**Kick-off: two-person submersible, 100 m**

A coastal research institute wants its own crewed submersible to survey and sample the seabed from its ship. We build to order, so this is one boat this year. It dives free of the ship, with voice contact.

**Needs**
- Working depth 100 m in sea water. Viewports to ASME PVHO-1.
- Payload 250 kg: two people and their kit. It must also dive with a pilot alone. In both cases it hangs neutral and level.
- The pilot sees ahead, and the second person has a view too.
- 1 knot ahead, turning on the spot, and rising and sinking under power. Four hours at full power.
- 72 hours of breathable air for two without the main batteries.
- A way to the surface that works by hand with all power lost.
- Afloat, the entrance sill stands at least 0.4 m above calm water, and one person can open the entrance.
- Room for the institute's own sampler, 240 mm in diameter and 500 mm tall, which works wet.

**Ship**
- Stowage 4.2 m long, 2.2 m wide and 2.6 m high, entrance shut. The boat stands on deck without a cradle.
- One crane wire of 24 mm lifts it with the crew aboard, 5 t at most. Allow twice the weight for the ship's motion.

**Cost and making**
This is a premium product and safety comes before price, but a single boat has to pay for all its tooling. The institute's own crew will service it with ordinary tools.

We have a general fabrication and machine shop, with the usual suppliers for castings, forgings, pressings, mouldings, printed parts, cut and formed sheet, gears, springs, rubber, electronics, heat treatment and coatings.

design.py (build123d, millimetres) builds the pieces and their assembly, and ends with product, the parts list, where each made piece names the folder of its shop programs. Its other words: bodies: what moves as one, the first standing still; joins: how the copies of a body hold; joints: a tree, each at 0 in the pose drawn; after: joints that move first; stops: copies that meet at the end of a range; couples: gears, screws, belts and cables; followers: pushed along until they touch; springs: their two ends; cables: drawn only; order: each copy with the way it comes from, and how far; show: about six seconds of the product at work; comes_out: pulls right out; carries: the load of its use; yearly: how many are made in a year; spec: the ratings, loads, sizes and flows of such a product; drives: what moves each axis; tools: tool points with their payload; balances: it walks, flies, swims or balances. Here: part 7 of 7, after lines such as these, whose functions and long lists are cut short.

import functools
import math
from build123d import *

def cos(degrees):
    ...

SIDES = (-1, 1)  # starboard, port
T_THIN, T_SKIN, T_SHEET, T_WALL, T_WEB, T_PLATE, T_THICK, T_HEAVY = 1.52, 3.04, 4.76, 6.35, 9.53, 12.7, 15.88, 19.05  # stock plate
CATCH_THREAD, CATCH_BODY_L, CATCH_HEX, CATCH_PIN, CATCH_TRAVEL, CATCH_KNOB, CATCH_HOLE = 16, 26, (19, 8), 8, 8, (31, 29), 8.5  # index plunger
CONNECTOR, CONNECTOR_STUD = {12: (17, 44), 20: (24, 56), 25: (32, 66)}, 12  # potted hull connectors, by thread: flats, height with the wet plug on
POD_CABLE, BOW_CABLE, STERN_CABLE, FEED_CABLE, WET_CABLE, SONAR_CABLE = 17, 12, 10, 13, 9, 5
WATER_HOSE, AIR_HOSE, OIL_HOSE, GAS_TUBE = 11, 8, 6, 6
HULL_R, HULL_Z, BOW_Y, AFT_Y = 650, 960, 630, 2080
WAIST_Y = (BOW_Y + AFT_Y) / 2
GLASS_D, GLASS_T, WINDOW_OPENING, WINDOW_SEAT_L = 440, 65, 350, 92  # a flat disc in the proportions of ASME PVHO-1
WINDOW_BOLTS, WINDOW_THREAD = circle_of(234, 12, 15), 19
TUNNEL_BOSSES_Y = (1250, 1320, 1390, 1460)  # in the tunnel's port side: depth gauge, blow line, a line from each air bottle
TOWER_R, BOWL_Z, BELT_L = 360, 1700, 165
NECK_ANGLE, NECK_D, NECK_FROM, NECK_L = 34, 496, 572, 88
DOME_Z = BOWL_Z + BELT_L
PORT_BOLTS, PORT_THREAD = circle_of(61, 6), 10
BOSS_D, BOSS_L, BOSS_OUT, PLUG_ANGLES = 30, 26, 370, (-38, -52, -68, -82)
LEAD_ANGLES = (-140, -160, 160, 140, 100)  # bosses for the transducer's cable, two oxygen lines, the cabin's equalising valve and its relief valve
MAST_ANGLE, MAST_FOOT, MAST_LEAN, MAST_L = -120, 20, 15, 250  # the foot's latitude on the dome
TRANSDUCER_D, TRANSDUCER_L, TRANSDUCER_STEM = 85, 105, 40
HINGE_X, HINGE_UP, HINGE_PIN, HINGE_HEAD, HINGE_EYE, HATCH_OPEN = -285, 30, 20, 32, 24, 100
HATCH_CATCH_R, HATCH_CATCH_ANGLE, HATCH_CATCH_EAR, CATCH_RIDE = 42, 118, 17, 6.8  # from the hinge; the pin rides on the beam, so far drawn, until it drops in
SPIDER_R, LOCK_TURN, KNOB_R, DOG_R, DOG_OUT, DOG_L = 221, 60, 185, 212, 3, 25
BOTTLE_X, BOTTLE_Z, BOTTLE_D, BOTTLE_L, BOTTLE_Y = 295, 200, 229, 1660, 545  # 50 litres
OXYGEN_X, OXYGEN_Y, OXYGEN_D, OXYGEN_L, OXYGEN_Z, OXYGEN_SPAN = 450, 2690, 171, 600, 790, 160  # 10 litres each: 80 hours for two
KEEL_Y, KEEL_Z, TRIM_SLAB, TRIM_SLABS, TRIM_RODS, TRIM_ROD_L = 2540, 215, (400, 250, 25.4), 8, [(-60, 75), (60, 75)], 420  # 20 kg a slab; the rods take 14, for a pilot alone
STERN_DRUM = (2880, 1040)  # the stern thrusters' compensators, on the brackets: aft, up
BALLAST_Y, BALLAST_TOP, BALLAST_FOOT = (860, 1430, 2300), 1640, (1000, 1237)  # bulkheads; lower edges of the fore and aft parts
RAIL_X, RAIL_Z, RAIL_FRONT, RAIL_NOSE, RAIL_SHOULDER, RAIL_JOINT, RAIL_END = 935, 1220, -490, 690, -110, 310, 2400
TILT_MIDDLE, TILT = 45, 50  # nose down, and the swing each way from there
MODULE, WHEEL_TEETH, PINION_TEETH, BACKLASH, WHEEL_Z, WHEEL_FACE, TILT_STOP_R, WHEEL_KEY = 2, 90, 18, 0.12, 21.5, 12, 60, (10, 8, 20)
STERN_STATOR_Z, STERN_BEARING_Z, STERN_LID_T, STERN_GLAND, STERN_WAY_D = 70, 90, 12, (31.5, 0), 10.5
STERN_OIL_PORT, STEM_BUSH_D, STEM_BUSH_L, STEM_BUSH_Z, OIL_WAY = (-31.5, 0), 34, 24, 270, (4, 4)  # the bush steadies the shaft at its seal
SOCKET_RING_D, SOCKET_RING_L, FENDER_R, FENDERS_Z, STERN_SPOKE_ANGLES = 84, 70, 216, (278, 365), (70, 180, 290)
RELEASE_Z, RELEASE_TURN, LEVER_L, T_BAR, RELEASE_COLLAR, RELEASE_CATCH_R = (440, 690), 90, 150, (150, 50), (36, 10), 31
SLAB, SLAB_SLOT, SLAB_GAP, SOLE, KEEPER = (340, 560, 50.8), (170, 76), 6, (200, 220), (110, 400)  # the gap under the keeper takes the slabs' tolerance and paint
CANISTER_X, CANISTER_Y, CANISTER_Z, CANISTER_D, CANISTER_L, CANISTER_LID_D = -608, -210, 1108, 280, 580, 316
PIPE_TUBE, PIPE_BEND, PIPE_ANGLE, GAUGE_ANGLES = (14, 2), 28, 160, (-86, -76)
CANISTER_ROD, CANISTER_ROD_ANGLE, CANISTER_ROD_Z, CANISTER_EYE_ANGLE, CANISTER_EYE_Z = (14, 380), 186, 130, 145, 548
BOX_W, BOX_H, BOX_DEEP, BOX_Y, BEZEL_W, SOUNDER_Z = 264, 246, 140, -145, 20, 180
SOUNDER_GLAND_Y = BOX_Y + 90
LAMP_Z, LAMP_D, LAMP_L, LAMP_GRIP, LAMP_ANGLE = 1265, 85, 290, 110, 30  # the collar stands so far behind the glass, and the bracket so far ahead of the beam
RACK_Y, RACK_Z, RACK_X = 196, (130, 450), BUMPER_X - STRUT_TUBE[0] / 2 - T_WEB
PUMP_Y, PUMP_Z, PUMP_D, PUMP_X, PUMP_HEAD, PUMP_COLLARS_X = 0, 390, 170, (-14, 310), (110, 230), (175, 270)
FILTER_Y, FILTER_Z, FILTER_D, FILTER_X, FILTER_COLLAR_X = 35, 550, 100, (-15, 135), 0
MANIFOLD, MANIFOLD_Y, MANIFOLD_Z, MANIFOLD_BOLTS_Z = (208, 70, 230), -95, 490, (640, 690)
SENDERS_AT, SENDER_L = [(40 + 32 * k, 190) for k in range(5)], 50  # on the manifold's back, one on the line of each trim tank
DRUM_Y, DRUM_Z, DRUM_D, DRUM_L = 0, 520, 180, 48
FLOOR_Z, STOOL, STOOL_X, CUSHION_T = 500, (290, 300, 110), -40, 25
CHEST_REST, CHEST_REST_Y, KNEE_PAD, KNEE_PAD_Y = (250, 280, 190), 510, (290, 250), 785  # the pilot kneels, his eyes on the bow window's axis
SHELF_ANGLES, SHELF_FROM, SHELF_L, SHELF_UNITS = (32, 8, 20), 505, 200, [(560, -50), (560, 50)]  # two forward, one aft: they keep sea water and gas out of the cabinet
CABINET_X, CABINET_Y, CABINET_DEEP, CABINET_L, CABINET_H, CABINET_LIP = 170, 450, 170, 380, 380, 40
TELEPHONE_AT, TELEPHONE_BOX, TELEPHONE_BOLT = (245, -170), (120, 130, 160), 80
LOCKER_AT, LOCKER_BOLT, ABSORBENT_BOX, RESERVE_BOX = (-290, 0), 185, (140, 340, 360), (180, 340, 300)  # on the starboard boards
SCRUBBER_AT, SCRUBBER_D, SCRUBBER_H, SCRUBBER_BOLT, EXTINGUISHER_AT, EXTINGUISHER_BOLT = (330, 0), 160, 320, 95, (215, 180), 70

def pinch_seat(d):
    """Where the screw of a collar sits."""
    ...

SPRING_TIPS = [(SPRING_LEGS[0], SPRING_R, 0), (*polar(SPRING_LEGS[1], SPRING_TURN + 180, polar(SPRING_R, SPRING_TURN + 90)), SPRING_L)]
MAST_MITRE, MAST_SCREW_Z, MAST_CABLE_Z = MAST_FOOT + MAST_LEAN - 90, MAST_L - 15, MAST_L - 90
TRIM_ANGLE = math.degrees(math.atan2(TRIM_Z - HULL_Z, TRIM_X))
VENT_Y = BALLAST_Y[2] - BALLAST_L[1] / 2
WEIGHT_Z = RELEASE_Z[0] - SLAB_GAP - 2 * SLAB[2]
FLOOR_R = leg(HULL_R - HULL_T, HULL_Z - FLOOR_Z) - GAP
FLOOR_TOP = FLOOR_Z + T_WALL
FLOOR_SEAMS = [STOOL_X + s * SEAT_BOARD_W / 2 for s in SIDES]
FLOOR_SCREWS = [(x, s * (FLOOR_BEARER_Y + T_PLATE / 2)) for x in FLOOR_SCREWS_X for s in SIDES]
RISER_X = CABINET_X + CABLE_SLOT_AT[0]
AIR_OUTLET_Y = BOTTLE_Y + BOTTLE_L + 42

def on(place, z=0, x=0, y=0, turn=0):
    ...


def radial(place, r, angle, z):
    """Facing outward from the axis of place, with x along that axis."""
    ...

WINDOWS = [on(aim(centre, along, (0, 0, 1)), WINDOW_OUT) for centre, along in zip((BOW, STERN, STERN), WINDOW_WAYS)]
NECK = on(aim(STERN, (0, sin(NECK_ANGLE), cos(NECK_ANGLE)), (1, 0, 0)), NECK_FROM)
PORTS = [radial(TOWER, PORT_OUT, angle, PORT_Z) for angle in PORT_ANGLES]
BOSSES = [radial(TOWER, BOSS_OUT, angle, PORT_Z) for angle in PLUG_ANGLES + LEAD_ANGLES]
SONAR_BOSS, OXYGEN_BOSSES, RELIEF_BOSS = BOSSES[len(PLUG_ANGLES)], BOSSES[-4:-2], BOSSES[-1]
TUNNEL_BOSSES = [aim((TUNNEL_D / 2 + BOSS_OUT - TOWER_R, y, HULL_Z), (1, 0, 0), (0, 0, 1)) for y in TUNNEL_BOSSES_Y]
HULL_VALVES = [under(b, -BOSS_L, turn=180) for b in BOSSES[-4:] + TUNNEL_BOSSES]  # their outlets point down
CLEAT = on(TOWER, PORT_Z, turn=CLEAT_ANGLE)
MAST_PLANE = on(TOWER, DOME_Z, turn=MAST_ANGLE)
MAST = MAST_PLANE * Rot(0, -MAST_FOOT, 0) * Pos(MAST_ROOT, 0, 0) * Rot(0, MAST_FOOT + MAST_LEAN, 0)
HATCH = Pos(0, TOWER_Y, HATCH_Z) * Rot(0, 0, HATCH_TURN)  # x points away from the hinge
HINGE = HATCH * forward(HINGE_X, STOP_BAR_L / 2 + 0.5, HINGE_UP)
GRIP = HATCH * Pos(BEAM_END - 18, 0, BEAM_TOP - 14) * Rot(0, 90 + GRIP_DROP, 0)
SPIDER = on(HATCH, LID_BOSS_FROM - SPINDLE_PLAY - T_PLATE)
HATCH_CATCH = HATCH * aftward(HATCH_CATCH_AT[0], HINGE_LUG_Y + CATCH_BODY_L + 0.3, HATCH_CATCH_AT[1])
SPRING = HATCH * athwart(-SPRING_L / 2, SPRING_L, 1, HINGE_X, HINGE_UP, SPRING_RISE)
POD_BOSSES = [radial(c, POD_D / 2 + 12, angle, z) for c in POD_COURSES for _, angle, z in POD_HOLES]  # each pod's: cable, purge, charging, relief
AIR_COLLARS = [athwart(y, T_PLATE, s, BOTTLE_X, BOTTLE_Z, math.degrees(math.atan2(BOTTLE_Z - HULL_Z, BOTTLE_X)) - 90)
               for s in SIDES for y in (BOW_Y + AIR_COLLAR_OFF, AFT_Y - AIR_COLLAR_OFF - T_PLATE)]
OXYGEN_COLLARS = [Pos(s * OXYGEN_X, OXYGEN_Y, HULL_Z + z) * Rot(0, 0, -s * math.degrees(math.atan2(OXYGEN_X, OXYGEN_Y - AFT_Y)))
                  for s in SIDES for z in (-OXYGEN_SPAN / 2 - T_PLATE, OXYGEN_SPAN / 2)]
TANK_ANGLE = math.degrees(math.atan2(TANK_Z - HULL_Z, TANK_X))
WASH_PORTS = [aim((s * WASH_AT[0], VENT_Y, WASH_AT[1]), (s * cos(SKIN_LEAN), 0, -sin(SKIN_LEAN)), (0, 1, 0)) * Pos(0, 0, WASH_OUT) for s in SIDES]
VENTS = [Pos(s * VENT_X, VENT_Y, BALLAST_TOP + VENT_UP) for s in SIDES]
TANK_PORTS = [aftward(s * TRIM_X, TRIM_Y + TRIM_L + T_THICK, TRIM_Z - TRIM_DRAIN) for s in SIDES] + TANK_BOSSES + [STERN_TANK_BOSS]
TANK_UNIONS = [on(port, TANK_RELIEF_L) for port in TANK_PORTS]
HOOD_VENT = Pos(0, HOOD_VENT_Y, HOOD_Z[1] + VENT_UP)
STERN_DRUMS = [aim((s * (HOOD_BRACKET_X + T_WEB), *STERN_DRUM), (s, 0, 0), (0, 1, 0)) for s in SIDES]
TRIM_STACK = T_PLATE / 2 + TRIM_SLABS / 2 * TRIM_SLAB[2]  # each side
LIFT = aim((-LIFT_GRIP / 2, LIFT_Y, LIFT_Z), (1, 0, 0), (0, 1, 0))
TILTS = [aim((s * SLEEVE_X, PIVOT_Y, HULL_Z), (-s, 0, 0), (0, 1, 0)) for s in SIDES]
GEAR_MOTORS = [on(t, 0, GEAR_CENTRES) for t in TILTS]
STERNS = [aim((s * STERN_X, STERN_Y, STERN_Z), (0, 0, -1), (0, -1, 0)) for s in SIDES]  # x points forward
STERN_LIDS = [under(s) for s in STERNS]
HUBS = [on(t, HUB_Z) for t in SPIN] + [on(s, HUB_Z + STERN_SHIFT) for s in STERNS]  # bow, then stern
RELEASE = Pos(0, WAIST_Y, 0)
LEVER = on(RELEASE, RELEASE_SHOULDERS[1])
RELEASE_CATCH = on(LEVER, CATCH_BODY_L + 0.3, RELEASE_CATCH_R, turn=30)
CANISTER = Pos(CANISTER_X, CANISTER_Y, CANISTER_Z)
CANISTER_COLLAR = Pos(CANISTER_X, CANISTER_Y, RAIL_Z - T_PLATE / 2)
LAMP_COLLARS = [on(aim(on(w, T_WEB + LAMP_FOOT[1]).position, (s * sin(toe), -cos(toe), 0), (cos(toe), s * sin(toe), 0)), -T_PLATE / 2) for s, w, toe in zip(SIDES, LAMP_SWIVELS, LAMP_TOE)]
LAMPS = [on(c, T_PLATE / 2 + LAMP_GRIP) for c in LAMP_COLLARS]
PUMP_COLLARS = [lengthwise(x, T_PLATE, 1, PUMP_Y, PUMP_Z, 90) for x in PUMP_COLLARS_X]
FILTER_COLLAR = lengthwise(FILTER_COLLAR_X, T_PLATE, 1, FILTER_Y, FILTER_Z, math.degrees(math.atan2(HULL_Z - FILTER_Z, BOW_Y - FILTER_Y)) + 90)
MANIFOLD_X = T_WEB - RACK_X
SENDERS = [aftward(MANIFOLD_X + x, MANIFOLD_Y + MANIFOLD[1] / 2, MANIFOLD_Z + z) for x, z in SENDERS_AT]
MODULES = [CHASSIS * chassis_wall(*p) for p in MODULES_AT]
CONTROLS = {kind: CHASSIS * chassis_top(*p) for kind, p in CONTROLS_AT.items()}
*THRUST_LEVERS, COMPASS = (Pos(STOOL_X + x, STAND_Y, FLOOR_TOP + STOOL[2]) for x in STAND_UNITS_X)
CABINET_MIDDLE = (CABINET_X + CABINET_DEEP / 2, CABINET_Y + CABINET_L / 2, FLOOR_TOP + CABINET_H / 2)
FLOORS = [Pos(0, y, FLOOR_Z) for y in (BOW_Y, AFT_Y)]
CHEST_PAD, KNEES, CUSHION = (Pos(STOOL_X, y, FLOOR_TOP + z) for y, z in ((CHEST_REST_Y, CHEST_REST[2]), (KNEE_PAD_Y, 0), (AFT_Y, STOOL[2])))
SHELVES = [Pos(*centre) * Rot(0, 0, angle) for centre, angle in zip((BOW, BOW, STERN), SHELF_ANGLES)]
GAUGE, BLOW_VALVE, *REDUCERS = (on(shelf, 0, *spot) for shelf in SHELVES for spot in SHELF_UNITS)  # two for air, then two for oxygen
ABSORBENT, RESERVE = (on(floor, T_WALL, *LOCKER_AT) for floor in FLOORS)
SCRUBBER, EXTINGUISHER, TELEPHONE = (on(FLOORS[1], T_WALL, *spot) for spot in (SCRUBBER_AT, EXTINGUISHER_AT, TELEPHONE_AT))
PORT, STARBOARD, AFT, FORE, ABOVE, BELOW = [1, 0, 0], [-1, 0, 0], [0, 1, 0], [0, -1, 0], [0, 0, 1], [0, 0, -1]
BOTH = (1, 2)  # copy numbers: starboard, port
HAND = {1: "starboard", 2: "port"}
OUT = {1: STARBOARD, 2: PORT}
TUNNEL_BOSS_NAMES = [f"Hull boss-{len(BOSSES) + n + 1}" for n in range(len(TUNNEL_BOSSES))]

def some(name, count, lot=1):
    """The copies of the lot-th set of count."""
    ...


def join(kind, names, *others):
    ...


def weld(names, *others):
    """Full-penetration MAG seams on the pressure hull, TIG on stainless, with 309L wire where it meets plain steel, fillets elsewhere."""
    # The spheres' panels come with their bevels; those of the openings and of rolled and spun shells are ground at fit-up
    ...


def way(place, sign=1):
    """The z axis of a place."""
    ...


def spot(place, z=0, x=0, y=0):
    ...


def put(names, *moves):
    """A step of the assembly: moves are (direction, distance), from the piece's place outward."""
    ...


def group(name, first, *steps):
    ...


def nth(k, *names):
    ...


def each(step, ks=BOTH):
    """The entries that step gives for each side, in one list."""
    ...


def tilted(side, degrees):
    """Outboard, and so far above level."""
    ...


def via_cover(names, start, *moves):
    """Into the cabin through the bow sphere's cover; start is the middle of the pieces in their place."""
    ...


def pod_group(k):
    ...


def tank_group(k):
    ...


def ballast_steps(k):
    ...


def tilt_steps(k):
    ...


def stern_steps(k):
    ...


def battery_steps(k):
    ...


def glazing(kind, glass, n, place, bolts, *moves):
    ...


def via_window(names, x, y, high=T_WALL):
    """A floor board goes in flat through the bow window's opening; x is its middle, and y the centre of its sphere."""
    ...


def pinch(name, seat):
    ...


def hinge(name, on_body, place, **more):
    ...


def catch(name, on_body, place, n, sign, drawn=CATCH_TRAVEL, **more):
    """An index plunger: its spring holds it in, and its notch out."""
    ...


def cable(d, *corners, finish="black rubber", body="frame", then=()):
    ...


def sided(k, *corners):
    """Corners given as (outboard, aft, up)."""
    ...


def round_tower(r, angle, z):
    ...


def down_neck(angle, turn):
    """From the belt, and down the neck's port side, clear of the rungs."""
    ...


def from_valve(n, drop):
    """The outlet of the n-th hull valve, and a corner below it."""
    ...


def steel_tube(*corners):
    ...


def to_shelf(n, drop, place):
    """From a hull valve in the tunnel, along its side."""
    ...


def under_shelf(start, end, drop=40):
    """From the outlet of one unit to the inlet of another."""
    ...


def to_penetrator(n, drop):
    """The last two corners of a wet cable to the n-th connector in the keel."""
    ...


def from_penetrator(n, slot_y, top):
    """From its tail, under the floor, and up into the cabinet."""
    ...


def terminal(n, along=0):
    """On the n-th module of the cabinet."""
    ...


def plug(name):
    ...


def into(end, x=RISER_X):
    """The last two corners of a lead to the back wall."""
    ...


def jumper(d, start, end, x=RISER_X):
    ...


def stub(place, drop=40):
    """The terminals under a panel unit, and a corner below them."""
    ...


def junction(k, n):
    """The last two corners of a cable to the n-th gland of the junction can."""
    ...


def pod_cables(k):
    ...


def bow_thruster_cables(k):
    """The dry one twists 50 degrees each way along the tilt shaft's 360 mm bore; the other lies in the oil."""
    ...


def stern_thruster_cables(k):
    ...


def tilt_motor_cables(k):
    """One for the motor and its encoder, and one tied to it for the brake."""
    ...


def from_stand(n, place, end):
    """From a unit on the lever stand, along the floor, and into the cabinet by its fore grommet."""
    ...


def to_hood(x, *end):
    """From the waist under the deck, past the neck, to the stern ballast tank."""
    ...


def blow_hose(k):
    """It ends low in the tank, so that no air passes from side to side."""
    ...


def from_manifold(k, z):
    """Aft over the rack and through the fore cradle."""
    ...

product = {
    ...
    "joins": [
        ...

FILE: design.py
        *weld("Deck plate-1", *some("Deck beam", 2), "Bail-1"), *weld("Deck beam-1", "Lifting lug-1"), *weld("Rope socket-1", *some("Link cheek", 2)),
        # Bow
        *weld("Canister shell-1", *nth(1, "Canister bottom", "Canister flange", "Canister pipe", "Canister eye"), *some("Canister band", 2), *some("Canister handle", 2)),
        *weld("Canister rod-1", *some("Canister band", 2)),
        *weld("Canister lid-1", "Canister knob-1"), *join("clamp", "Canister shell-1", "Canister collar-1"), *weld("Bow rail-1", "Canister collar-1", "Bow platform-1"),
        *weld("Bow platform-1", *nth(1, "Bow front panel", "Platform gusset", "Platform eye", "Sounder box", "Sounder wall"), "Float half-2"), *weld("Float half-1", "Float half-2"),
        *weld("Sounder box-1", "Sounder wall-1", "Sounder plate-1", "Beacon foot-1", "Box rail-1"), *weld("Sounder plate-1", "Sounder bezel-1", "Box port-1"),
        *weld(some("Rack side", 2), "Fore cradle-1", "Rack back-1"), *weld("Rack back-1", *some("Junction bracket", 2), *some("Pump collar", 2)),
        *weld("Junction tube-1", *some("Junction bracket", 2), *some("Junction flange", 2)), *join("clamp", "Trim pump-1", *some("Pump collar", 2)),
        *weld("Filter collar-1", "Bow front panel-1"), *join("clamp", "Water filter-1", "Filter collar-1"), *weld("Rack side-1", "Manifold plate-1", "Bumper hanger-1"),
        *weld(some("Bumper side", 2), "Bumper bar-1", "Fore cradle-1"), *weld("Bumper hanger-1", "Bumper side-1"), *weld("Bumper stay-1", "Bumper bar-1", "Rack side-2"),
        # Thrusters; stators, rotors, the seals' sleeves and the bearings' outer rings are bonded on their seats, and every screw goes in with thread locker
        *each(lambda k: [
            *join("glue", f"Bow stator-{k}", f"Thruster housing-{k}"), *join("glue", nth(k, "Bow rotor", "Seal sleeve"), f"Bow shaft-{k}"),
            *join("press", f"Bow shaft-{k}", f"End bearing inner-{k}", *some("Main bearing inner", 2, k)), *join("glue", f"End bearing outer-{k}", f"Thruster housing-{k}"),
            *join("press", f"Thruster nose-{k}", f"Shaft seal-{k}"), *join("glue", f"Thruster nose-{k}", *some("Main bearing outer", 2, k)), *join("glue", f"Bladder-{k}", f"Thruster tail-{k}"),
            *weld(some("Guard spoke", 3, k), *nth(k, "Guard ring", "Guard band")),
            *join("press", f"Tilt sleeve-{k}", *some("Tilt bush", 2, k)), *join("press", f"Tilt stop pin-{k}", f"Tilt motor plate-{k}"), *join("snap", f"Wheel circlip-{k}", f"Tilt shaft-{k}"),
            *join("glue", f"Stern stator-{k}", f"Stern body-{k}"), *join("glue", [f"Stern rotor-{k}", f"Seal sleeve-{k + 2}"], f"Stern shaft-{k}"),
            *join("press", f"Stern shaft-{k}", f"End bearing inner-{k + 2}", f"Main bearing inner-{k + 4}"), *join("glue", f"End bearing outer-{k + 2}", f"Stern lid-{k}"),
            *join("press", f"Stern body-{k}", *nth(k, "Stern seal", "Stem bush")), *join("glue", f"Stern body-{k}", f"Main bearing outer-{k + 4}"),
            *weld(f"Stern arm-{k}", *nth(k, "Stern socket", "Stern brace")), *weld(some("Stern spoke", 3, k), f"Stern socket-{k}", f"Guard band-{k + 2}", *some("Stern fender", 2, k))]),
    ],
    "joints": [
        *each(lambda k: [hinge(f"{HAND[k]} tilt", "frame", TILTS[k - 1], axis=PORT, range=[TILT_MIDDLE - TILT, TILT_MIDDLE + TILT]),
                         hinge(f"{HAND[k]} pinion", "frame", GEAR_MOTORS[k - 1], axis=PORT),
                         hinge(f"{HAND[k]} bow propeller", f"{HAND[k]} tilt", HUBS[k - 1]),
                         hinge(f"{HAND[k]} stern propeller", "frame", HUBS[k + 1])]),
        hinge("hatch lock", "hatch", SPIDER, range=[0, LOCK_TURN]),
        hinge("hatch", "frame", HINGE, range=[0, HATCH_OPEN], after={"hatch lock": LOCK_TURN}, holds_by="hand"),
        catch("hatch catch", "frame", HATCH_CATCH, 1, -1, CATCH_RIDE, after={"hatch lock": LOCK_TURN, "hatch": HATCH_OPEN}),
        hinge("ballast release", "frame", LEVER, range=[0, RELEASE_TURN], after={"release catch": CATCH_TRAVEL}),
        catch("release catch", "ballast release", RELEASE_CATCH, 2, 1),
        # The weight leaves its guides after 34 mm and then falls free
        {"name": "drop weight", "type": "slide", "on": "frame", "moves": "drop weight", "at": spot(RELEASE, WEIGHT_Z), "axis": BELOW, "range": [0, 2 * SLAB[2] + 60],
         "after": {"release catch": CATCH_TRAVEL, "ballast release": RELEASE_TURN}, "comes_out": True},
        hinge("lifting link", "frame", LIFT, slack=True),
    ],
    "stops": [*each(lambda k: [{"joint": f"{HAND[k]} tilt", "at": TILT_MIDDLE + s * TILT, "between": nth(k, "Tilt wheel", "Tilt stop pin")} for s in SIDES]),
              {"joint": "hatch", "at": HATCH_OPEN, "between": ["Hatch beam-1", "Stop bar-1"]},
              *({"joint": "hatch lock", "at": end, "between": ["Lock spider-1", "Lock stop pin-1"]} for end in (0, LOCK_TURN)),
              *({"joint": "ballast release", "at": end, "between": ["Release lever-1", "Release stop pin-1"]} for end in (0, RELEASE_TURN))],
    "couples": [{"follows": f"{HAND[k]} pinion", "drive": f"{HAND[k]} tilt", "ratio": -WHEEL_TEETH / PINION_TEETH, "between": nth(k, "Tilt pinion", "Tilt wheel")} for k in BOTH],
    "followers": [{"joint": "drop weight", "between": ["Weight sole-1", "Release shoe-1"], "toward": 1}],
    "springs": [{"copy": "Hatch spring-1", "from": ["frame", spot(SPRING * Pos(*SPRING_TIPS[1]))], "to": ["hatch", spot(SPRING * Pos(*SPRING_TIPS[0]))]}],
    "drives": each(lambda k: [{"joint": f"{HAND[k]} tilt", "by": nth(k, "Tilt motor", "Tilt motor shaft"), "rated": 45, "peak": 65, "speed": 36, "brake": True},
                              {"joint": f"{HAND[k]} bow propeller", "by": nth(k, "Bow stator", "Bow rotor"), "rated": 8.2, "peak": 23, "speed": 5300},
                              {"joint": f"{HAND[k]} stern propeller", "by": nth(k, "Stern stator", "Stern rotor"), "rated": 2.4, "peak": 6.7, "speed": 2900}]),
    "tools": [{"on": "Seat board-1", "at": [0, BOW_Y, FLOOR_TOP], "payload_kg": 250}],
    "balances": True,  # it swims, with its weight 100 mm under its centre of buoyancy
    "carries": [{"on": [pad], "newtons": 1000} for pad in nth(1, "Chest pad", "Knee pad", "Cushion")],
    "spec": {"grams": 3850000,  # an estimate: the 4.2 t of sea water that it displaces, less the crew and the trim water
             "volts": 48},
    "show": [{"move": {"hatch lock": LOCK_TURN}, "seconds": 0.4}, {"move": {"hatch": HATCH_OPEN}, "seconds": 0.8}, {"move": {"hatch catch": CATCH_RIDE}, "seconds": 0.2},
             {"move": {"hatch catch": 0}, "seconds": 0.2}, {"move": {"hatch": 0}, "seconds": 0.8}, {"move": {"hatch lock": 0}, "seconds": 0.4},
             {"move": {f"{HAND[k]} bow propeller": -SIDES[k - 1] * 720 for k in BOTH}, "seconds": 1, "steady": True},
             {"move": {name: value for k in BOTH for name, value in ((f"{HAND[k]} tilt", 90), (f"{HAND[k]} bow propeller", -SIDES[k - 1] * 2160), (f"{HAND[k]} stern propeller", -SIDES[k - 1] * 1080))}, "seconds": 2.5},
             {"move": {name: value for k in BOTH for name, value in ((f"{HAND[k]} tilt", 0), (f"{HAND[k]} bow propeller", -SIDES[k - 1] * 3600), (f"{HAND[k]} stern propeller", -SIDES[k - 1] * 2160))}, "seconds": 2.5}],
    # 48 V, 230 Ah from each pod, 59 A in all at full power: 70 A terminal fuse, plug, pod cable of 2 x 10 mm2 between two penetrators, main switch, contactor, fuse block, four drives.
    #   Each thruster cable carries three phases (bow 23 A, 64 A peak, on 4 mm2; stern 11 A, 29 A peak, on 2.5 mm2) and the Hall sensors' five cores. Each pod's charging socket joins at its plug.
    # 24 V, 40 A from the converter, fused ahead of the contactor, to the branch fuses: control board (10 A), dive panel and gyro (3 A), and the outboard breaker (20 A, both poles).
    #   The breaker feeds the junction can (two lamps 5 A, pump 11 A, valves 2 A, tank senders, echo sounder), so a wet fault trips it alone; the blow valve and the drop weight need no power.
    #   The board keeps the reserve battery full, whose 2400 Wh run the scrubber and telephone (22 W) for 80 hours with a quarter to spare; the cabin monitor has its own cells.
    #   Through the stop button the board feeds the contactor's coil, both tilt brakes and both tilt drivers (2.2 A, 3.2 A peak); the button's second contact holds the breaker's release.
    # 5 V, 0.1 A from the board's regulator: controller, thrust levers, encoders, the signals to the drives, and the bus to the dive panel and the junction can.
    "cables": [
        *each(pod_cables), *each(bow_thruster_cables), *each(stern_thruster_cables), *each(tilt_motor_cables),
        # In the cabinet
        cable(7, spot(CONTROLS["switch"], -28, 9), spot(CONTROLS["switch"], -28, 36), (RISER_X, terminal(4, -15)[1], 840), *into(terminal(4, -15)), finish="red rubber"),
        jumper(7, terminal(4, 15), terminal(6, 6), RISER_X - 25), jumper(6, terminal(4, -20), terminal(6, -6), RISER_X - 25),
        *(jumper(6, terminal(6, 2 * n), terminal(n, 20), RISER_X) for n in range(4)), jumper(5, terminal(6, -4), terminal(5, -25)),
        jumper(7, terminal(5, 25), terminal(7, 6), RISER_X - 25), jumper(4, terminal(7, 2), plug("supply"), 265), jumper(3, plug("contactor"), terminal(4, -5), 200),
        *(jumper(3, plug("drives"), terminal(n), 272) for n in range(4)),
        *(from_stand(n, *lead) for n, lead in enumerate(zip((*THRUST_LEVERS, COMPASS), (plug("fore lever"), plug("aft lever"), terminal(7, -2))))),
        *(cable(4, *stub(CONTROLS[kind], 25), *into(end), finish="grey plastic") for kind, end in (("stop", plug("stop")), ("panel", plug("bow")), ("panel", terminal(7, -2)), ("breaker", plug("bow")))),
        cable(6, *stub(CONTROLS["breaker"], 25), *into(terminal(7, -6)), finish="red rubber"),
        cable(3, *stub(CONTROLS["stop"], 15), *stub(CONTROLS["breaker"], 15)[::-1], finish="grey plastic"),
        cable(FEED_CABLE, *from_penetrator(4, 755, 690), *stub(CONTROLS["breaker"], 60)[::-1]),
        # Life support and telephone
        cable(5, *into(plug("life support"), 258)[::-1], (258, 800, 695), (245, 900, 695), (205, 1130, 765), (205, 1570, 765), (0, 1620, 560), *(spot(RESERVE, 50, 40, -y) for y in (300, RESERVE_BOX[1] / 2)),
              finish="grey plastic"),
        cable(5, *(spot(RESERVE, 20, 55, -y) for y in (RESERVE_BOX[1] / 2, 330)), *(spot(TELEPHONE, 20, -40, -y) for y in (150, TELEPHONE_BOX[1] / 2)), finish="grey plastic"),
        cable(5, spot(TELEPHONE, 60, -40, TELEPHONE_BOX[1] / 2), spot(SCRUBBER, 60, -125), spot(SCRUBBER, 60, -SCRUBBER_D / 2), finish="grey plastic"),
        cable(SONAR_CABLE, spot(MAST, MAST_L - TRANSDUCER_STEM, -9), spot(MAST, MAST_CABLE_Z, -9), spot(MAST, MAST_CABLE_Z, 65), round_tower(440, MAST_ANGLE - 6, DOME_Z + 90),
              *(spot(SONAR_BOSS, CONNECTOR[12][1] + run) for run in (35, 0))),
        cable(SONAR_CABLE, *(spot(SONAR_BOSS, -BOSS_L - run) for run in (4, 40)), *down_neck(LEAD_ANGLES[0], 30), (300, 2470, 1120), (440, 2250, 800), (440, 1950, 800),
              *(spot(TELEPHONE, TELEPHONE_BOX[2] + run, 40) for run in (50, 0))),
        # Oxygen: each bottle has its own stainless line to the tower, a hull valve, and a reducer with a gauge; both feed the scrubber's flow meter
        *(steel_tube(*sided(k, (OXYGEN_X - 35, OXYGEN_Y, OXYGEN_Z - 42), (320, OXYGEN_Y, OXYGEN_Z - 42), (300, 2760, 1000), (290, 2770, 1350), (260, 2850, 1560)),
                     *(spot(OXYGEN_BOSSES[k - 1], z) for z in (60, 0))) for k in BOTH),

        *(steel_tube(*from_valve(k - 1, 40), *down_neck(LEAD_ANGLES[k], 42 + 4 * SIDES[k - 1]), (270 + 5 * SIDES[k - 1], 2480, 1120), (360, 2440, 880 - 10 * k),
                     *stub(on(REDUCERS[k + 1], 0, 4), 40 + 10 * k)[::-1]) for k in BOTH),
        *(steel_tube(*stub(on(REDUCERS[k + 1], 0, -4)), *(spot(SCRUBBER, SCRUBBER_H + run, 0, 20 * SIDES[k - 1]) for run in (54, 0))) for k in BOTH),
        # Bow equipment
        cable(FEED_CABLE, *junction(2, 1)[::-1], (365, 205, 205), (350, 330, 205), (85, 480, 215), (85, 660, 215), (60, 720, 165), *to_penetrator(4, 56)),
        *(cable(WET_CABLE, *(spot(LAMPS[k - 1], -LAMP_L - run) for run in (0, 32)),
                *sided(k, (640, 480, 1160), (675, 540, 1050), (672, 540, 860), (615, 519, 725), (552, 496, 610), (473, 450, 520), (372, 280, 405), (372, 140, 395)), *junction(k, (2, 0)[k - 1])) for k in BOTH),
        cable(WET_CABLE, (0, BOX_Y - T_SHEET + 14, RAIL_Z + SOUNDER_Z), (0, SOUNDER_GLAND_Y, RAIL_Z + SOUNDER_Z), (0, SOUNDER_GLAND_Y, RAIL_Z - 65), (-250, -10, 1170), (-450, 160, 1120), (-500, 175, 960),
              (-505, 228, 785), (-490, 262, 688), (-436, 305, 572), (-348, 270, 380), (-372, 130, 375), *junction(1, 0)),
        cable(WET_CABLE, (PUMP_X[1], PUMP_Y, PUMP_Z), (385, PUMP_Y, PUMP_Z), *junction(2, 2)),
        cable(WET_CABLE, (MANIFOLD_X + 30, MANIFOLD_Y, MANIFOLD_Z), (MANIFOLD_X + 30, MANIFOLD_Y, 330), *junction(1, 1)),
        *(cable(6, *from_manifold(k, 540), *sided(k, (432, 520, 425), (432, 720, 425), (432, 1400, 425), (400, 1400, BALLAST_TOP + 13),
                                                 (470, VENT_Y, BALLAST_TOP + 13)), *(spot(VENTS[k - 1], 27, -SIDES[k - 1] * run) for run in (90, 30))) for k in BOTH),
        cable(6, *from_manifold(1, 502), (-399, 520, 398), (-399, 1400, 398), (-380, 1490, 500), *to_hood(-380, (-360, 2800, 1600)), *(spot(HOOD_VENT, 27, -run) for run in (90, 30))),
        *(cable(4, *(spot(sender, z, x) for z, x in ((SENDER_L, 0), (SENDER_L + 20, 0), (SENDER_L + 20, -50), (0, -50)))) for sender in SENDERS),
        # Water and oil hoses of the trim system: the upper tanks and the stern tank lie 2.6 m apart, so weight and pitch are set each by itself
        cable(14, (FILTER_X[0], FILTER_Y, FILTER_Z), (-105, FILTER_Y, FILTER_Z), (-105, PUMP_Y + 10, PUMP_Z + 40)),
        cable(12, (PUMP_X[0] - PUMP_HEAD[1], PUMP_Y, PUMP_Z), (-300, PUMP_Y, PUMP_Z), (-300, MANIFOLD_Y, PUMP_Z), (-300, MANIFOLD_Y, MANIFOLD_Z)),
        cable(OIL_HOSE, (12 - RACK_X, DRUM_Y, DRUM_Z), (-368, DRUM_Y, DRUM_Z), (-368, MANIFOLD_Y + MANIFOLD[1] / 2, DRUM_Z)),
        *(cable(WATER_HOSE, *from_manifold(k, 515), *sided(k, (430, 520, 391), (430, 720, 391), (440, 1100, 400), (470, 1345, 440)), *(spot(TANK_UNIONS[k - 1], z) for z in (70, 0))) for k in BOTH),
        *(cable(WATER_HOSE, *from_manifold(k, 528), *sided(k, (439, 520, 409), (439, 720, 409), (455, 850, 430), (640, 850, 760), (710, 830, 900), (700, 810, 1140)),
                *(spot(TANK_UNIONS[k + 1], z) for z in (80, 0))) for k in BOTH),
        cable(WATER_HOSE, *from_manifold(2, 502), (410, 520, 391), (410, 2150, 391), (330, 2500, 400), (300, 2900, 400), *(spot(TANK_UNIONS[4], z) for z in (75, 0))),
        # Each stern thruster's oil is kept half a bar over the sea by its own compensator
        *(cable(OIL_HOSE, *(spot(STERN_DRUMS[k - 1], -z) for z in (12, 55)), *sided(k, (185, STERN_DRUM[0], 915), (580, STERN_DRUM[0], 915)),
                *(spot(STERN_LIDS[k - 1], STERN_LID_T + z, *STERN_OIL_PORT) for z in (58, 0))) for k in BOTH),
        # Air: each bottle has its own stainless line, clear of the weight's fall, a hull valve, and a reducer with a gauge; both feed the blow valve, whose line leaves by a third hull valve
        *(steel_tube(*((SIDES[k - 1] * BOTTLE_X, AIR_OUTLET_Y, z) for z in (BOTTLE_Z + 35, 290)), (65 + 12 * k, 2230, 225), (65 + 12 * k, 1900, 205), (210 + 12 * k, 1720, 335),
                     (360 + 12 * k, 1500, 450), (400, TUNNEL_BOSSES_Y[k + 1], 700), *(spot(TUNNEL_BOSSES[k + 1], z) for z in (60, 0))) for k in BOTH),
        *(to_shelf(k + 5, 55 + 15 * k, on(REDUCERS[k - 1], 0, 4)) for k in BOTH), under_shelf(REDUCERS[0], BLOW_VALVE, 30), under_shelf(REDUCERS[1], BLOW_VALVE), to_shelf(5, 55, on(BLOW_VALVE, 0, -4)),
        cable(AIR_HOSE, *(spot(TUNNEL_BOSSES[1], z) for z in (0, 60)), *blow_hose(2)),
        cable(AIR_HOSE, spot(TUNNEL_BOSSES[1], 60), (390, WAIST_Y, 700), (250, 1440, 590), (-250, 1440, 590), (-480, 1440, 800), *blow_hose(1)),
        cable(AIR_HOSE, spot(TUNNEL_BOSSES[1], 60), (380, 1480, 1080), *to_hood(380, (342, 2605, 1165), (320, 2770, 1085), (320, 2850, 1085), (320, 2850, 1170))),
        # The depth gauge's line from the sea, behind its hull valve
        to_shelf(4, 40, GAUGE),
    ],
    "order": [
        # Weld the two spheres, the tunnel and the tower
        {"put": ["Bow bottom panel-1"]}, put("Penetrator seat-1", (BELOW, 130)), put(some("Floor bearer", 2), (ABOVE, 300)),
        *each(lambda k: [put(f"Bow side panel-{k}", (OUT[k], 400))]), put(some("Valve shelf", 2), (STARBOARD, 300), (ABOVE, 700)),
        put("Bow front panel-1", (FORE, 400)), put("Bow rear panel-1", (AFT, 400)), put("Bow top panel-1", (ABOVE, 400)),
        *each(lambda k: [put(f"Tilt sleeve-{k}", (OUT[k], 300))]), put("Window seat-1", (FORE, 120)), put("Coaming-1", (ABOVE, 80)), put("Coaming flange-1", (ABOVE, 30)),
        put("Tunnel-1", (AFT, 100)), put("Release sleeve-1", (BELOW, 420)), put(TUNNEL_BOSS_NAMES, (PORT, 400)),
        group("weight keeper", "Weight keeper-1", put(some("Weight guide", 2), (BELOW, 30))), put("@weight keeper", (BELOW, 200)),
        group("aft sphere", "Aft bottom panel-1", put(some("Floor bearer", 2, 2), (ABOVE, 300)), *each(lambda k: [put(f"Aft side panel-{k}", (OUT[k], 400))]), put("Valve shelf-3", (STARBOARD, 300), (ABOVE, 700)),
              put("Aft front panel-1", (FORE, 400)), put("Aft rear panel-1", (AFT, 400)), put(some("Rung", 2), (FORE, 400), (ABOVE, 800)), put("Aft top panel-1", (ABOVE, 400)),
              *each(lambda k: [put(f"Window seat-{k + 1}", (way(WINDOWS[k]), 200))]), put("Neck ring-1", (way(NECK), 200))),
        put("@aft sphere", (AFT, 200)),
        group("hatch seat", "Hatch seat-1", *(put(f"Lock lug-{n + 1}", (way(radial(HATCH, 0, 120 * n, 0), -1), 60), (ABOVE, 60)) for n in range(3))),
        group("tower", "Tower belt-1", *(put(f"Port seat-{n + 1}", (way(place), 70)) for n, place in enumerate(PORTS)), *(put(f"Hull boss-{n + 1}", (way(place), 50)) for n, place in enumerate(BOSSES)),
              put("Tower bowl-1", (BELOW, 30)), put("Tower dome-1", (ABOVE, 30)), put("@hatch seat", (ABOVE, 80)), put("Cleat stem-1", (way(radial(CLEAT, 0, 0, 0)), 80)), put("Cleat bar-1", (ABOVE, 200)),
              put("Mast brace-1", (way(radial(MAST_PLANE, 0, 0, 0)), 200)), put("Mast-1", (way(radial(MAST_PLANE, 0, 0, 0)), 200)), put(some("Hinge lug", 2), (ABOVE, 200)), put("Stop bar-1", (way(HINGE, -1), 500))),
        put("@tower", (way(NECK), 300)),
        # Cradles, pods, tanks and deck
        put("Fore cradle-1", (BELOW, 500)), put("Lifting lug-1", (ABOVE, 1100)), put("Trim keel-1", (BELOW, 400)),
        group("stern ballast tank", "Stern hood-1", put(some("Hood bracket", 2), (BELOW, 100)), *each(lambda k: [put(f"Hood end-{k}", (OUT[k], 30))]), put("Gland boss-6", (ABOVE, 40))),
        put("@stern ballast tank", (AFT, 600)),
        group("stern tank", "Stern tank shell-1", put("Tank head-3", (ABOVE, 30)), put("Stern tank bottom-1", (BELOW, 30)), put("Gland boss-5", (BELOW, 40)), put(some("Stern tank saddle", 2), (FORE, 100))),
        put("@stern tank", (AFT, 50), (BELOW, 270), (AFT, 700)),
        *each(lambda k: [put(f"Aft cradle-{k}", (tilted(k, -30), 900)), put(some("Air bottle collar", 2, k), (BELOW, 400)),
                         group(f"{HAND[k]} trim tank", f"Trim tank shell-{k}", put(f"Trim tank head-{k}", (FORE, 30)), put(some("Trim tank rib", 2, k), (AFT, 150)), put(f"Trim tank end-{k}", (AFT, 30))),
                         put(f"@{HAND[k]} trim tank", (tilted(k, TRIM_ANGLE), 600)), pod_group(k), put(f"@{HAND[k]} pod", (tilted(k, -20), 700)),
                         put(f"Fore post-{k}", (OUT[k], 400)), put(f"Side bar-{k}", (AFT, 20), (OUT[k], 400)), put(f"Aft post-{k}", (AFT, 30), (OUT[k], 400)),
                         *ballast_steps(k), put(f"Tank saddle-{k}", (tilted(k, TANK_ANGLE), 600)), tank_group(k), put(f"@{HAND[k]} upper tank", (tilted(k, TANK_ANGLE), 600)),
                         put(f"Lamp bracket-{k}", (OUT[k], 500)), put([*some("Oxygen collar", 2, k), f"Oxygen seat-{k}"], (AFT, 600)),
                         put(some("Plank bracket", 3, k), (ABOVE, 700)), put(f"Plank stay-{k}", (ABOVE, 700)), put(f"Plank-{k}", (ABOVE, 700)),
                         put(f"Plank eye-{k}", (ABOVE, 700)), put(some("Fairlead", 2, k), (OUT[k], 300))]),
        put(some("Deck beam", 2), (ABOVE, 800)), put("Deck plate-1", (ABOVE, 800)), put("Bail-1", (ABOVE, 700)),
        # Rail, bow rack and stern guards
        *each(lambda k: [put(nth(k, "Fore strut", "Aft strut"), (OUT[k], 500)), put(f"Rail tie-{k}", (OUT[k], 500)), put(f"Stanchion-{k}", (AFT, 800)),
                         put(f"Side rail-{k}", (AFT, 2200)), put(f"Rail sleeve-{k}", (FORE, 900)), put(f"Rail cap-{k}", (AFT, 700))]),
        put("Bow rail-1", (FORE, 500)), put("Canister collar-1", (ABOVE, 1200)),
        group("bow platform", "Bow platform-1", put("Sounder wall-1", (ABOVE, 50)), put("Sounder box-1", (ABOVE, 50)), put("Sounder plate-1", (ABOVE, 300)), put("Sounder bezel-1", (FORE, 30), (ABOVE, 300)), put("Platform gusset-1", (PORT, 100)),
              put("Box port-1", (FORE, 60), (ABOVE, 300)), put(nth(1, "Beacon foot", "Box rail", "Platform eye"), (ABOVE, 300)), put("Float half-2", (ABOVE, 300)), put("Float half-1", (ABOVE, 200))),
        put("@bow platform", (ABOVE, 1200)),
        group("junction can", "Junction tube-1", put("Junction bracket-1", (STARBOARD, 330)), put("Junction bracket-2", (PORT, 150)), *each(lambda k: [put(f"Junction flange-{k}", (OUT[k], 30))])),
        group("bow rack", "Rack back-1", put("@junction can", (FORE, 200)), put(some("Pump collar", 2), (FORE, 250)), *each(lambda k: [put(f"Rack side-{k}", (OUT[k], 30))]), put("Manifold plate-1", (ABOVE, 200))),
        put("@bow rack", (FORE, 900)), put("Filter collar-1", (FORE, 600)),
        group("bumper", "Bumper bar-1", put(some("Bumper side", 2), (AFT, 60)), put("Bumper hanger-1", (ABOVE, 40)), put("Bumper stay-1", (ABOVE, 60))), put("@bumper", (FORE, 1200)),
        *each(lambda k: [group(f"{HAND[k]} stern guard", f"Stern socket-{k}", *(put(spoke, (way(radial(STERNS[k - 1], 0, angle, 0)), 40)) for spoke, angle in zip(some("Stern spoke", 3, k), STERN_SPOKE_ANGLES)),
                               put(f"Guard band-{k + 2}", (BELOW, 100)), *(put(fender, (BELOW, 150)) for fender in some("Stern fender", 2, k)), put(f"Stern arm-{k}", (FORE, 250)), put(f"Stern brace-{k}", (ABOVE, 50))),
                         put(f"@{HAND[k]} stern guard", (AFT, 1000))]),
        # Machine the seats and bores; blast and paint, the later weldments too; then lay the floors, and fit out the cabin through the bow sphere's cover
        group("seat 2", "Seat board-2", put("Stool-1", (ABOVE, 30))),
        group("seat 1", "Seat board-1", put(nth(1, "Chest rest", "Lever stand"), (ABOVE, 30)), put([*some("Thrust lever", 2), "Compass-1"], (ABOVE, 60)),
              put([f"Panel nut-{n}" for n in (6, 7, 8)], (BELOW, 50), (FORE, 120))),
        *each(lambda k: [via_window(f"Side board-{k}", (FLOOR_SEAMS[0] - FLOOR_R) / 2, (BOW_Y, AFT_Y)[k - 1]),
                         via_window(("Bow floor-1", "Aft floor-1")[k - 1], (FLOOR_SEAMS[1] + FLOOR_R) / 2, (BOW_Y, AFT_Y)[k - 1]),
                         via_window(f"@seat {k}", STOOL_X, (BOW_Y, AFT_Y)[k - 1], (CHEST_REST[2] - 28, T_WALL + STOOL[2])[k - 1]),
                         *(via_cover(screw, spot(FLOORS[k - 1], 0, *p), (ABOVE, 250)) for screw, p in zip(some("Bearer screw", len(FLOOR_SCREWS), k), FLOOR_SCREWS))], (2, 1)),
        via_cover("Cushion-1", spot(CUSHION), (ABOVE, 20)),
        *(step for name, place, lot in (("Scrubber-1", SCRUBBER, 1), ("Extinguisher-1", EXTINGUISHER, 2), ("Telephone-1", TELEPHONE, 3), ("Reserve battery-1", RESERVE, 4),
                                            ("Absorbent locker-1", ABSORBENT, 5))
          for step in (via_cover(name, spot(place, SCRUBBER_H / 2), (ABOVE, 350)), via_cover(some("Floor screw", 2, lot), spot(place), (ABOVE, 400)))),
        via_cover("Release stop pin-1", spot(LEVER), (ABOVE, 30)),
        group("release spindle", "Release spindle-1", put("Release seal-2", (ABOVE, 290)), put("Release seal-1", (ABOVE, 70))), put("@release spindle", (BELOW, 750)),
        *(via_cover(name, spot(LEVER), (ABOVE, 90)) for name in [*nth(1, "Thrust washer", "Release lever", "Release washer", "Release nut", "Release handle"), "Catch nut-2", nth(2, "Catch body", "Catch pin")]),
        *(via_cover(f"Hull valve-{n + 1}", spot(HULL_VALVES[n]), (STARBOARD, 330)) for n in (4, 5, 6, 7)),
        *(via_cover(name, spot(place), (ABOVE, 60), (STARBOARD, 200))
          for name, place in zip(("Depth gauge-1", "Blow valve-1", *some("Air reducer", 2), *some("Oxygen reducer", 2)), (GAUGE, BLOW_VALVE, *REDUCERS))),
        *(via_cover(some("Panel nut", 2, 5 + n), spot(shelf, 0, SHELF_UNITS[0][0]), (BELOW, 60), (STARBOARD, 300)) for n, shelf in enumerate(SHELVES)),
        group("drop weight", "Drop weight-1", put("Drop weight-2", (ABOVE, 30)), put("Weight sole-1", (BELOW, 30))), put("@drop weight", (BELOW, 400)),
        group("release bar", "Release bar-1", put("Release shoe-1", (ABOVE, 30)), put(some("Shoe screw", 2), (ABOVE, 30))),
        *(put(name, (BELOW, 400)) for name in ("@release bar", "Release washer-2", "Release nut-2")),
        *each(tilt_steps),
        group("cabinet", "Cabinet chassis-1", put("Cabinet end-1", (FORE, 30)), put("Cabinet end-2", (AFT, 30)), put("Grommet-1", (FORE, 30)), put("Grommet-2", (AFT, 30)), put("Slot guard-1", (ABOVE, 100), (STARBOARD, 200)),
              put([*some("Motor drive", 4), "Contactor-1", "Converter-1"], (STARBOARD, 200)), put(nth(1, "Fuse block", "Branch fuse block"), (STARBOARD, 60), (ABOVE, 60), (STARBOARD, 200)),
              put(some("Module screw", 2 * len(MODULES)), (STARBOARD, 100), (ABOVE, 20), (STARBOARD, 100)),
              put(some("Standoff", 4), (STARBOARD, 200)), put("Control board-1", (STARBOARD, 200)), put(some("Board screw", 4), (STARBOARD, 200)),
              put(nth(1, "Stop button", "Main switch", "Cabin monitor", "Dive panel", "Outboard breaker"), (ABOVE, 60)), put(some("Panel nut", 5), (BELOW, 60), (STARBOARD, 200))),
        via_cover("@cabinet", CABINET_MIDDLE, (ABOVE, 220)), via_cover(some("Cabinet screw", 2), (*CABINET_MIDDLE[:2], FLOOR_TOP), (ABOVE, 200), (STARBOARD, 200)),
        via_cover("Cabinet cover-1", (CABINET_X, *CABINET_MIDDLE[1:]), (STARBOARD, 20), (ABOVE, 220)), via_cover(some("Cabinet cover screw", 4), (CABINET_X - 30, *CABINET_MIDDLE[1:]), (STARBOARD, 30), (ABOVE, 220)),
        *(via_cover(name, spot(place), (ABOVE, 500)) for name, place in (("Chest pad-1", CHEST_PAD), ("Knee pad-1", KNEES))),
        # Close the hull
        group("penetrator", "Penetrator plate-1", put("Penetrator seal-1", (ABOVE, 30)), put([*some("Power penetrator", 2), *some("Stern penetrator", 2), "Feed penetrator-1"], (BELOW, 60))),
        put("@penetrator", (BELOW, 350)), put(some("Penetrator screw", 6), (BELOW, 350)),
        *glazing("Window", "Window", 1, WINDOWS[0], WINDOW_BOLTS, (FORE, 90), ([0, -1, -0.4], 700)),
        *each(lambda k: glazing("Window", "Window", k + 1, WINDOWS[k], WINDOW_BOLTS, (way(WINDOWS[k]), GLASS_T + 10), (tilted(k, -30), 80), (OUT[k], 700))),
        *each(lambda n: glazing("Port", "Port glass", n, PORTS[n - 1], PORT_BOLTS, (way(PORTS[n - 1]), 100), (ABOVE, 700)), (1, 2, 3)),
        *(put(name, (way(place), 120), (ABOVE, 700)) for names in (some("Plug sealing ring", len(PLUG_ANGLES)), [*some("Blanking plug", len(PLUG_ANGLES)), "Tower penetrator-1", *some("Oxygen union", 2)])
          for name, place in zip(names, BOSSES)),
        put("Cabin relief valve-1", (way(RELIEF_BOSS), 120), (ABOVE, 700)), *(put(f"Hull valve-{n + 1}", (way(HULL_VALVES[n]), 250), (ABOVE, 700)) for n in range(4)),
        put(["Blow union-1", *some("Air union", 2)], (PORT, 60), (tilted(2, -15), 700)),
        put("Transducer-1", (way(MAST), 150)), put(["Mast screw-1", "Tower gland-1"], (way(radial(MAST, 0, 0, 0)), 100)),
        group("lock spindle", "Lock spindle-1", *(put(seal, (BELOW, 130)) for seal in some("Lock seal", 2))),
        group("hatch spring", "Spring arbor-1", put("Hatch spring-1", (way(HINGE), 100))),
        group("lid", "Lid rim-1", put("Lid dome-1", (ABOVE, 30)), put("Lid boss-1", (ABOVE, 130)), put(some("Hatch beam", 2), (ABOVE, 110)), put("Spring bar-1", (way(HINGE, -1), 300)),
              put("Grip bridge-1", (ABOVE, 60)), put("Hatch grip-1", (way(GRIP), 60)),
              put("Hatch seal-1", (BELOW, 40)), put("Lock stop pin-1", (BELOW, 30)), put("@lock spindle", (ABOVE, 170)), put("@hatch spring", (way(radial(SPRING, 0, 180, 0)), 260))),
        put("@lid", (ABOVE, 300)), put("Hinge pin-1", (way(HINGE, -1), 170), (ABOVE, 300)), put("Hinge washer-1", (way(HINGE), 25), (ABOVE, 300)), put("Hinge nut-1", (way(HINGE), 25), (ABOVE, 300)),
        *(put(names, (way(HATCH_CATCH), 40), (ABOVE, 300)) for names in ("Catch nut-1", nth(1, "Catch body", "Catch pin"))),
        group("spider", "Lock spider-1", put([*some("Lock handle", 2), *some("Dog screw", 3)], (BELOW, 30)), put(some("Dog nut", 3), (BELOW, 30))),
        *(via_cover(name, spot(SPIDER), (BELOW, spot(SPIDER)[2] - BOWL_Z), (way(NECK, -1), (BOWL_Z - HULL_Z) / cos(NECK_ANGLE))) for name in ("@spider", "Lock washer-1", "Lock nut-1")),
        group("cover", "Cover flange-1", put("Cover dome-1", (ABOVE, 30)), put(some("Cover eye", 2), (ABOVE, 60))),
        put("Cover gasket-1", (ABOVE, 800)), put("@cover", (ABOVE, 800)), put(some("Cover screw", 12), (ABOVE, 800)),
        # Propulsion aft, batteries, gas and outside equipment
        *each(stern_steps), *each(battery_steps),
        *each(lambda k: [*(put(name, (way(place), 35), (OUT[k], 400))
                           for name, place in sorted(zip(nth(k, "Pod penetrator", "Purge plug", "Charging socket", "Relief valve"), POD_BOSSES[4 * k - 4:]), key=lambda pair: abs(pair[1].position.X))),
                         put(f"Vent valve-{k}", (ABOVE, 700)), put(f"Wash plug-{k}", (way(WASH_PORTS[k - 1]), 200)),
                         put(some("Air bottle liner", 2, k), (AFT, 25), (BELOW, 400)), put(some("Oxygen liner", 2, k), (ABOVE, 25), (AFT, 500)),
                         put(f"Air bottle-{k}", (AFT, 2500)), pinch(some("Air bottle screw", 2, k), AIR_COLLARS[2 * k - 1] * pinch_seat(BOTTLE_D)),
                         put(f"Oxygen bottle-{k}", (ABOVE, 352), (OUT[k], 120), (AFT, 800)), put(some("Oxygen screw", 2, k), (way(OXYGEN_COLLARS[2 * k - 1] * pinch_seat(OXYGEN_D)), 60), (AFT, 500)),
                         group(f"{HAND[k]} lamp", f"Lamp collar-{k}", put(f"Lamp-{k}", (way(LAMPS[k - 1]), 200)), pinch(f"Lamp screw-{k}", LAMP_COLLARS[k - 1] * pinch_seat(LAMP_D))),
                         put(f"@{HAND[k]} lamp", (OUT[k], 80), (tilted(k, 30), 700)), put(f"Swivel screw-{k}", (BELOW, 40), (OUT[k], 600)),
                         put(f"Compensator-{k + 1}", (OUT[k], 20), (AFT, 700)),
                         group(f"{HAND[k]} junction cap", f"Junction cap-{k}", put(f"Junction seal-{k}", (OUT[3 - k], 30))),
                         put(f"@{HAND[k]} junction cap", (OUT[k], 20), (BELOW, 300)), put(some("Junction screw", 6, k), (OUT[k], 30), (BELOW, 300)),
                         put(some("Junction gland", 3) if k == 1 else ["Junction gland-4", "Junction gland-5", "Feed gland-1"], (OUT[k], 15), (BELOW, 300))]),
        put("Trim pump-1", (STARBOARD, 140), (FORE, 600)), put(some("Pump screw", 2), (way(PUMP_COLLARS[0] * pinch_seat(PUMP_D)), 50), (FORE, 500)),
        put("Water filter-1", (STARBOARD, 170), (FORE, 600)), pinch("Filter screw-1", FILTER_COLLAR * pinch_seat(FILTER_D)),
        group("manifold", "Manifold-1", put(some("Tank sender", len(SENDERS)), (AFT, 30))), put("Vent valve-3", (ABOVE, 60), (AFT, 300)),
        put("@manifold", (FORE, 500)), put(some("Manifold screw", 2), (STARBOARD, 700)), put("Compensator-1", (STARBOARD, 20), (FORE, 600)),
        group("canister", "Canister shell-1", put("Canister flange-1", (ABOVE, 30)), *(put(band, (BELOW, 550)) for band in some("Canister band", 2)[::-1]), put("Canister bottom-1", (BELOW, 30)),
              *(put(name, (way(radial(CANISTER, 0, angle, 0)), 60))
                for name, angle in zip((*nth(1, "Canister pipe", "Canister rod", "Canister eye"), *some("Canister handle", 2)), (PIPE_ANGLE, CANISTER_ROD_ANGLE, CANISTER_EYE_ANGLE, *GAUGE_ANGLES)))),
        group("canister lid", "Canister lid-1", put("Canister knob-1", (ABOVE, 30))),
        put("@canister", (ABOVE, 1300)), pinch("Canister screw-1", CANISTER_COLLAR * pinch_seat(CANISTER_D)), put("@canister lid", (ABOVE, 700)), put(some("Canister lid screw", 4), (ABOVE, 700)),
        *(group(f"tank port {n + 1}", f"Tank relief valve-{n + 1}", put(f"Tank union-{n + 1}", (way(port), 20))) for n, port in enumerate(TANK_PORTS)),
        *each(lambda k: [put(f"@tank port {k}", (AFT, 60), (ABOVE, 200), (OUT[k], 600)), put(f"@tank port {k + 2}", (BELOW, 15), (OUT[k], 500))]), put("@tank port 5", (BELOW, 20), (AFT, 400)),
        put(some("Anode", 4), (AFT, 20), (BELOW, 300)), put(some("Anode screw", 4), (AFT, 50), (BELOW, 300)),
        put(some("Trim rod", 2), (STARBOARD, 250), (AFT, 600)),
        *each(lambda k: [put(names, (OUT[k], TRIM_ROD_L / 2 - TRIM_STACK + 5 + n * TRIM_SLAB[2]), (AFT, 600))
                         for n, names in [*zip(range(TRIM_SLABS // 2, 0, -1), some("Trim weight", TRIM_SLABS // 2, k)), (0, some("Trim washer", 2, k)), (0, some("Trim nut", 2, k))]]),
        put("Echo sounder-1", (FORE, 500)), put("Sounder nut-1", (AFT, 170), (ABOVE, 900)), put("Platform gland-1", (BELOW, 30), (FORE, 700)), put("Beacon-1", (ABOVE, 900)),
        group("lifting link", "Rope socket-1", put(some("Link cheek", 2), (BELOW, 30))), put("@lifting link", (ABOVE, 600)),
        put("Lifting pin-1", (STARBOARD, 1100)), put("Lifting washer-1", (PORT, 1000)), put("Lifting nut-1", (PORT, 1000)),
    ],
}
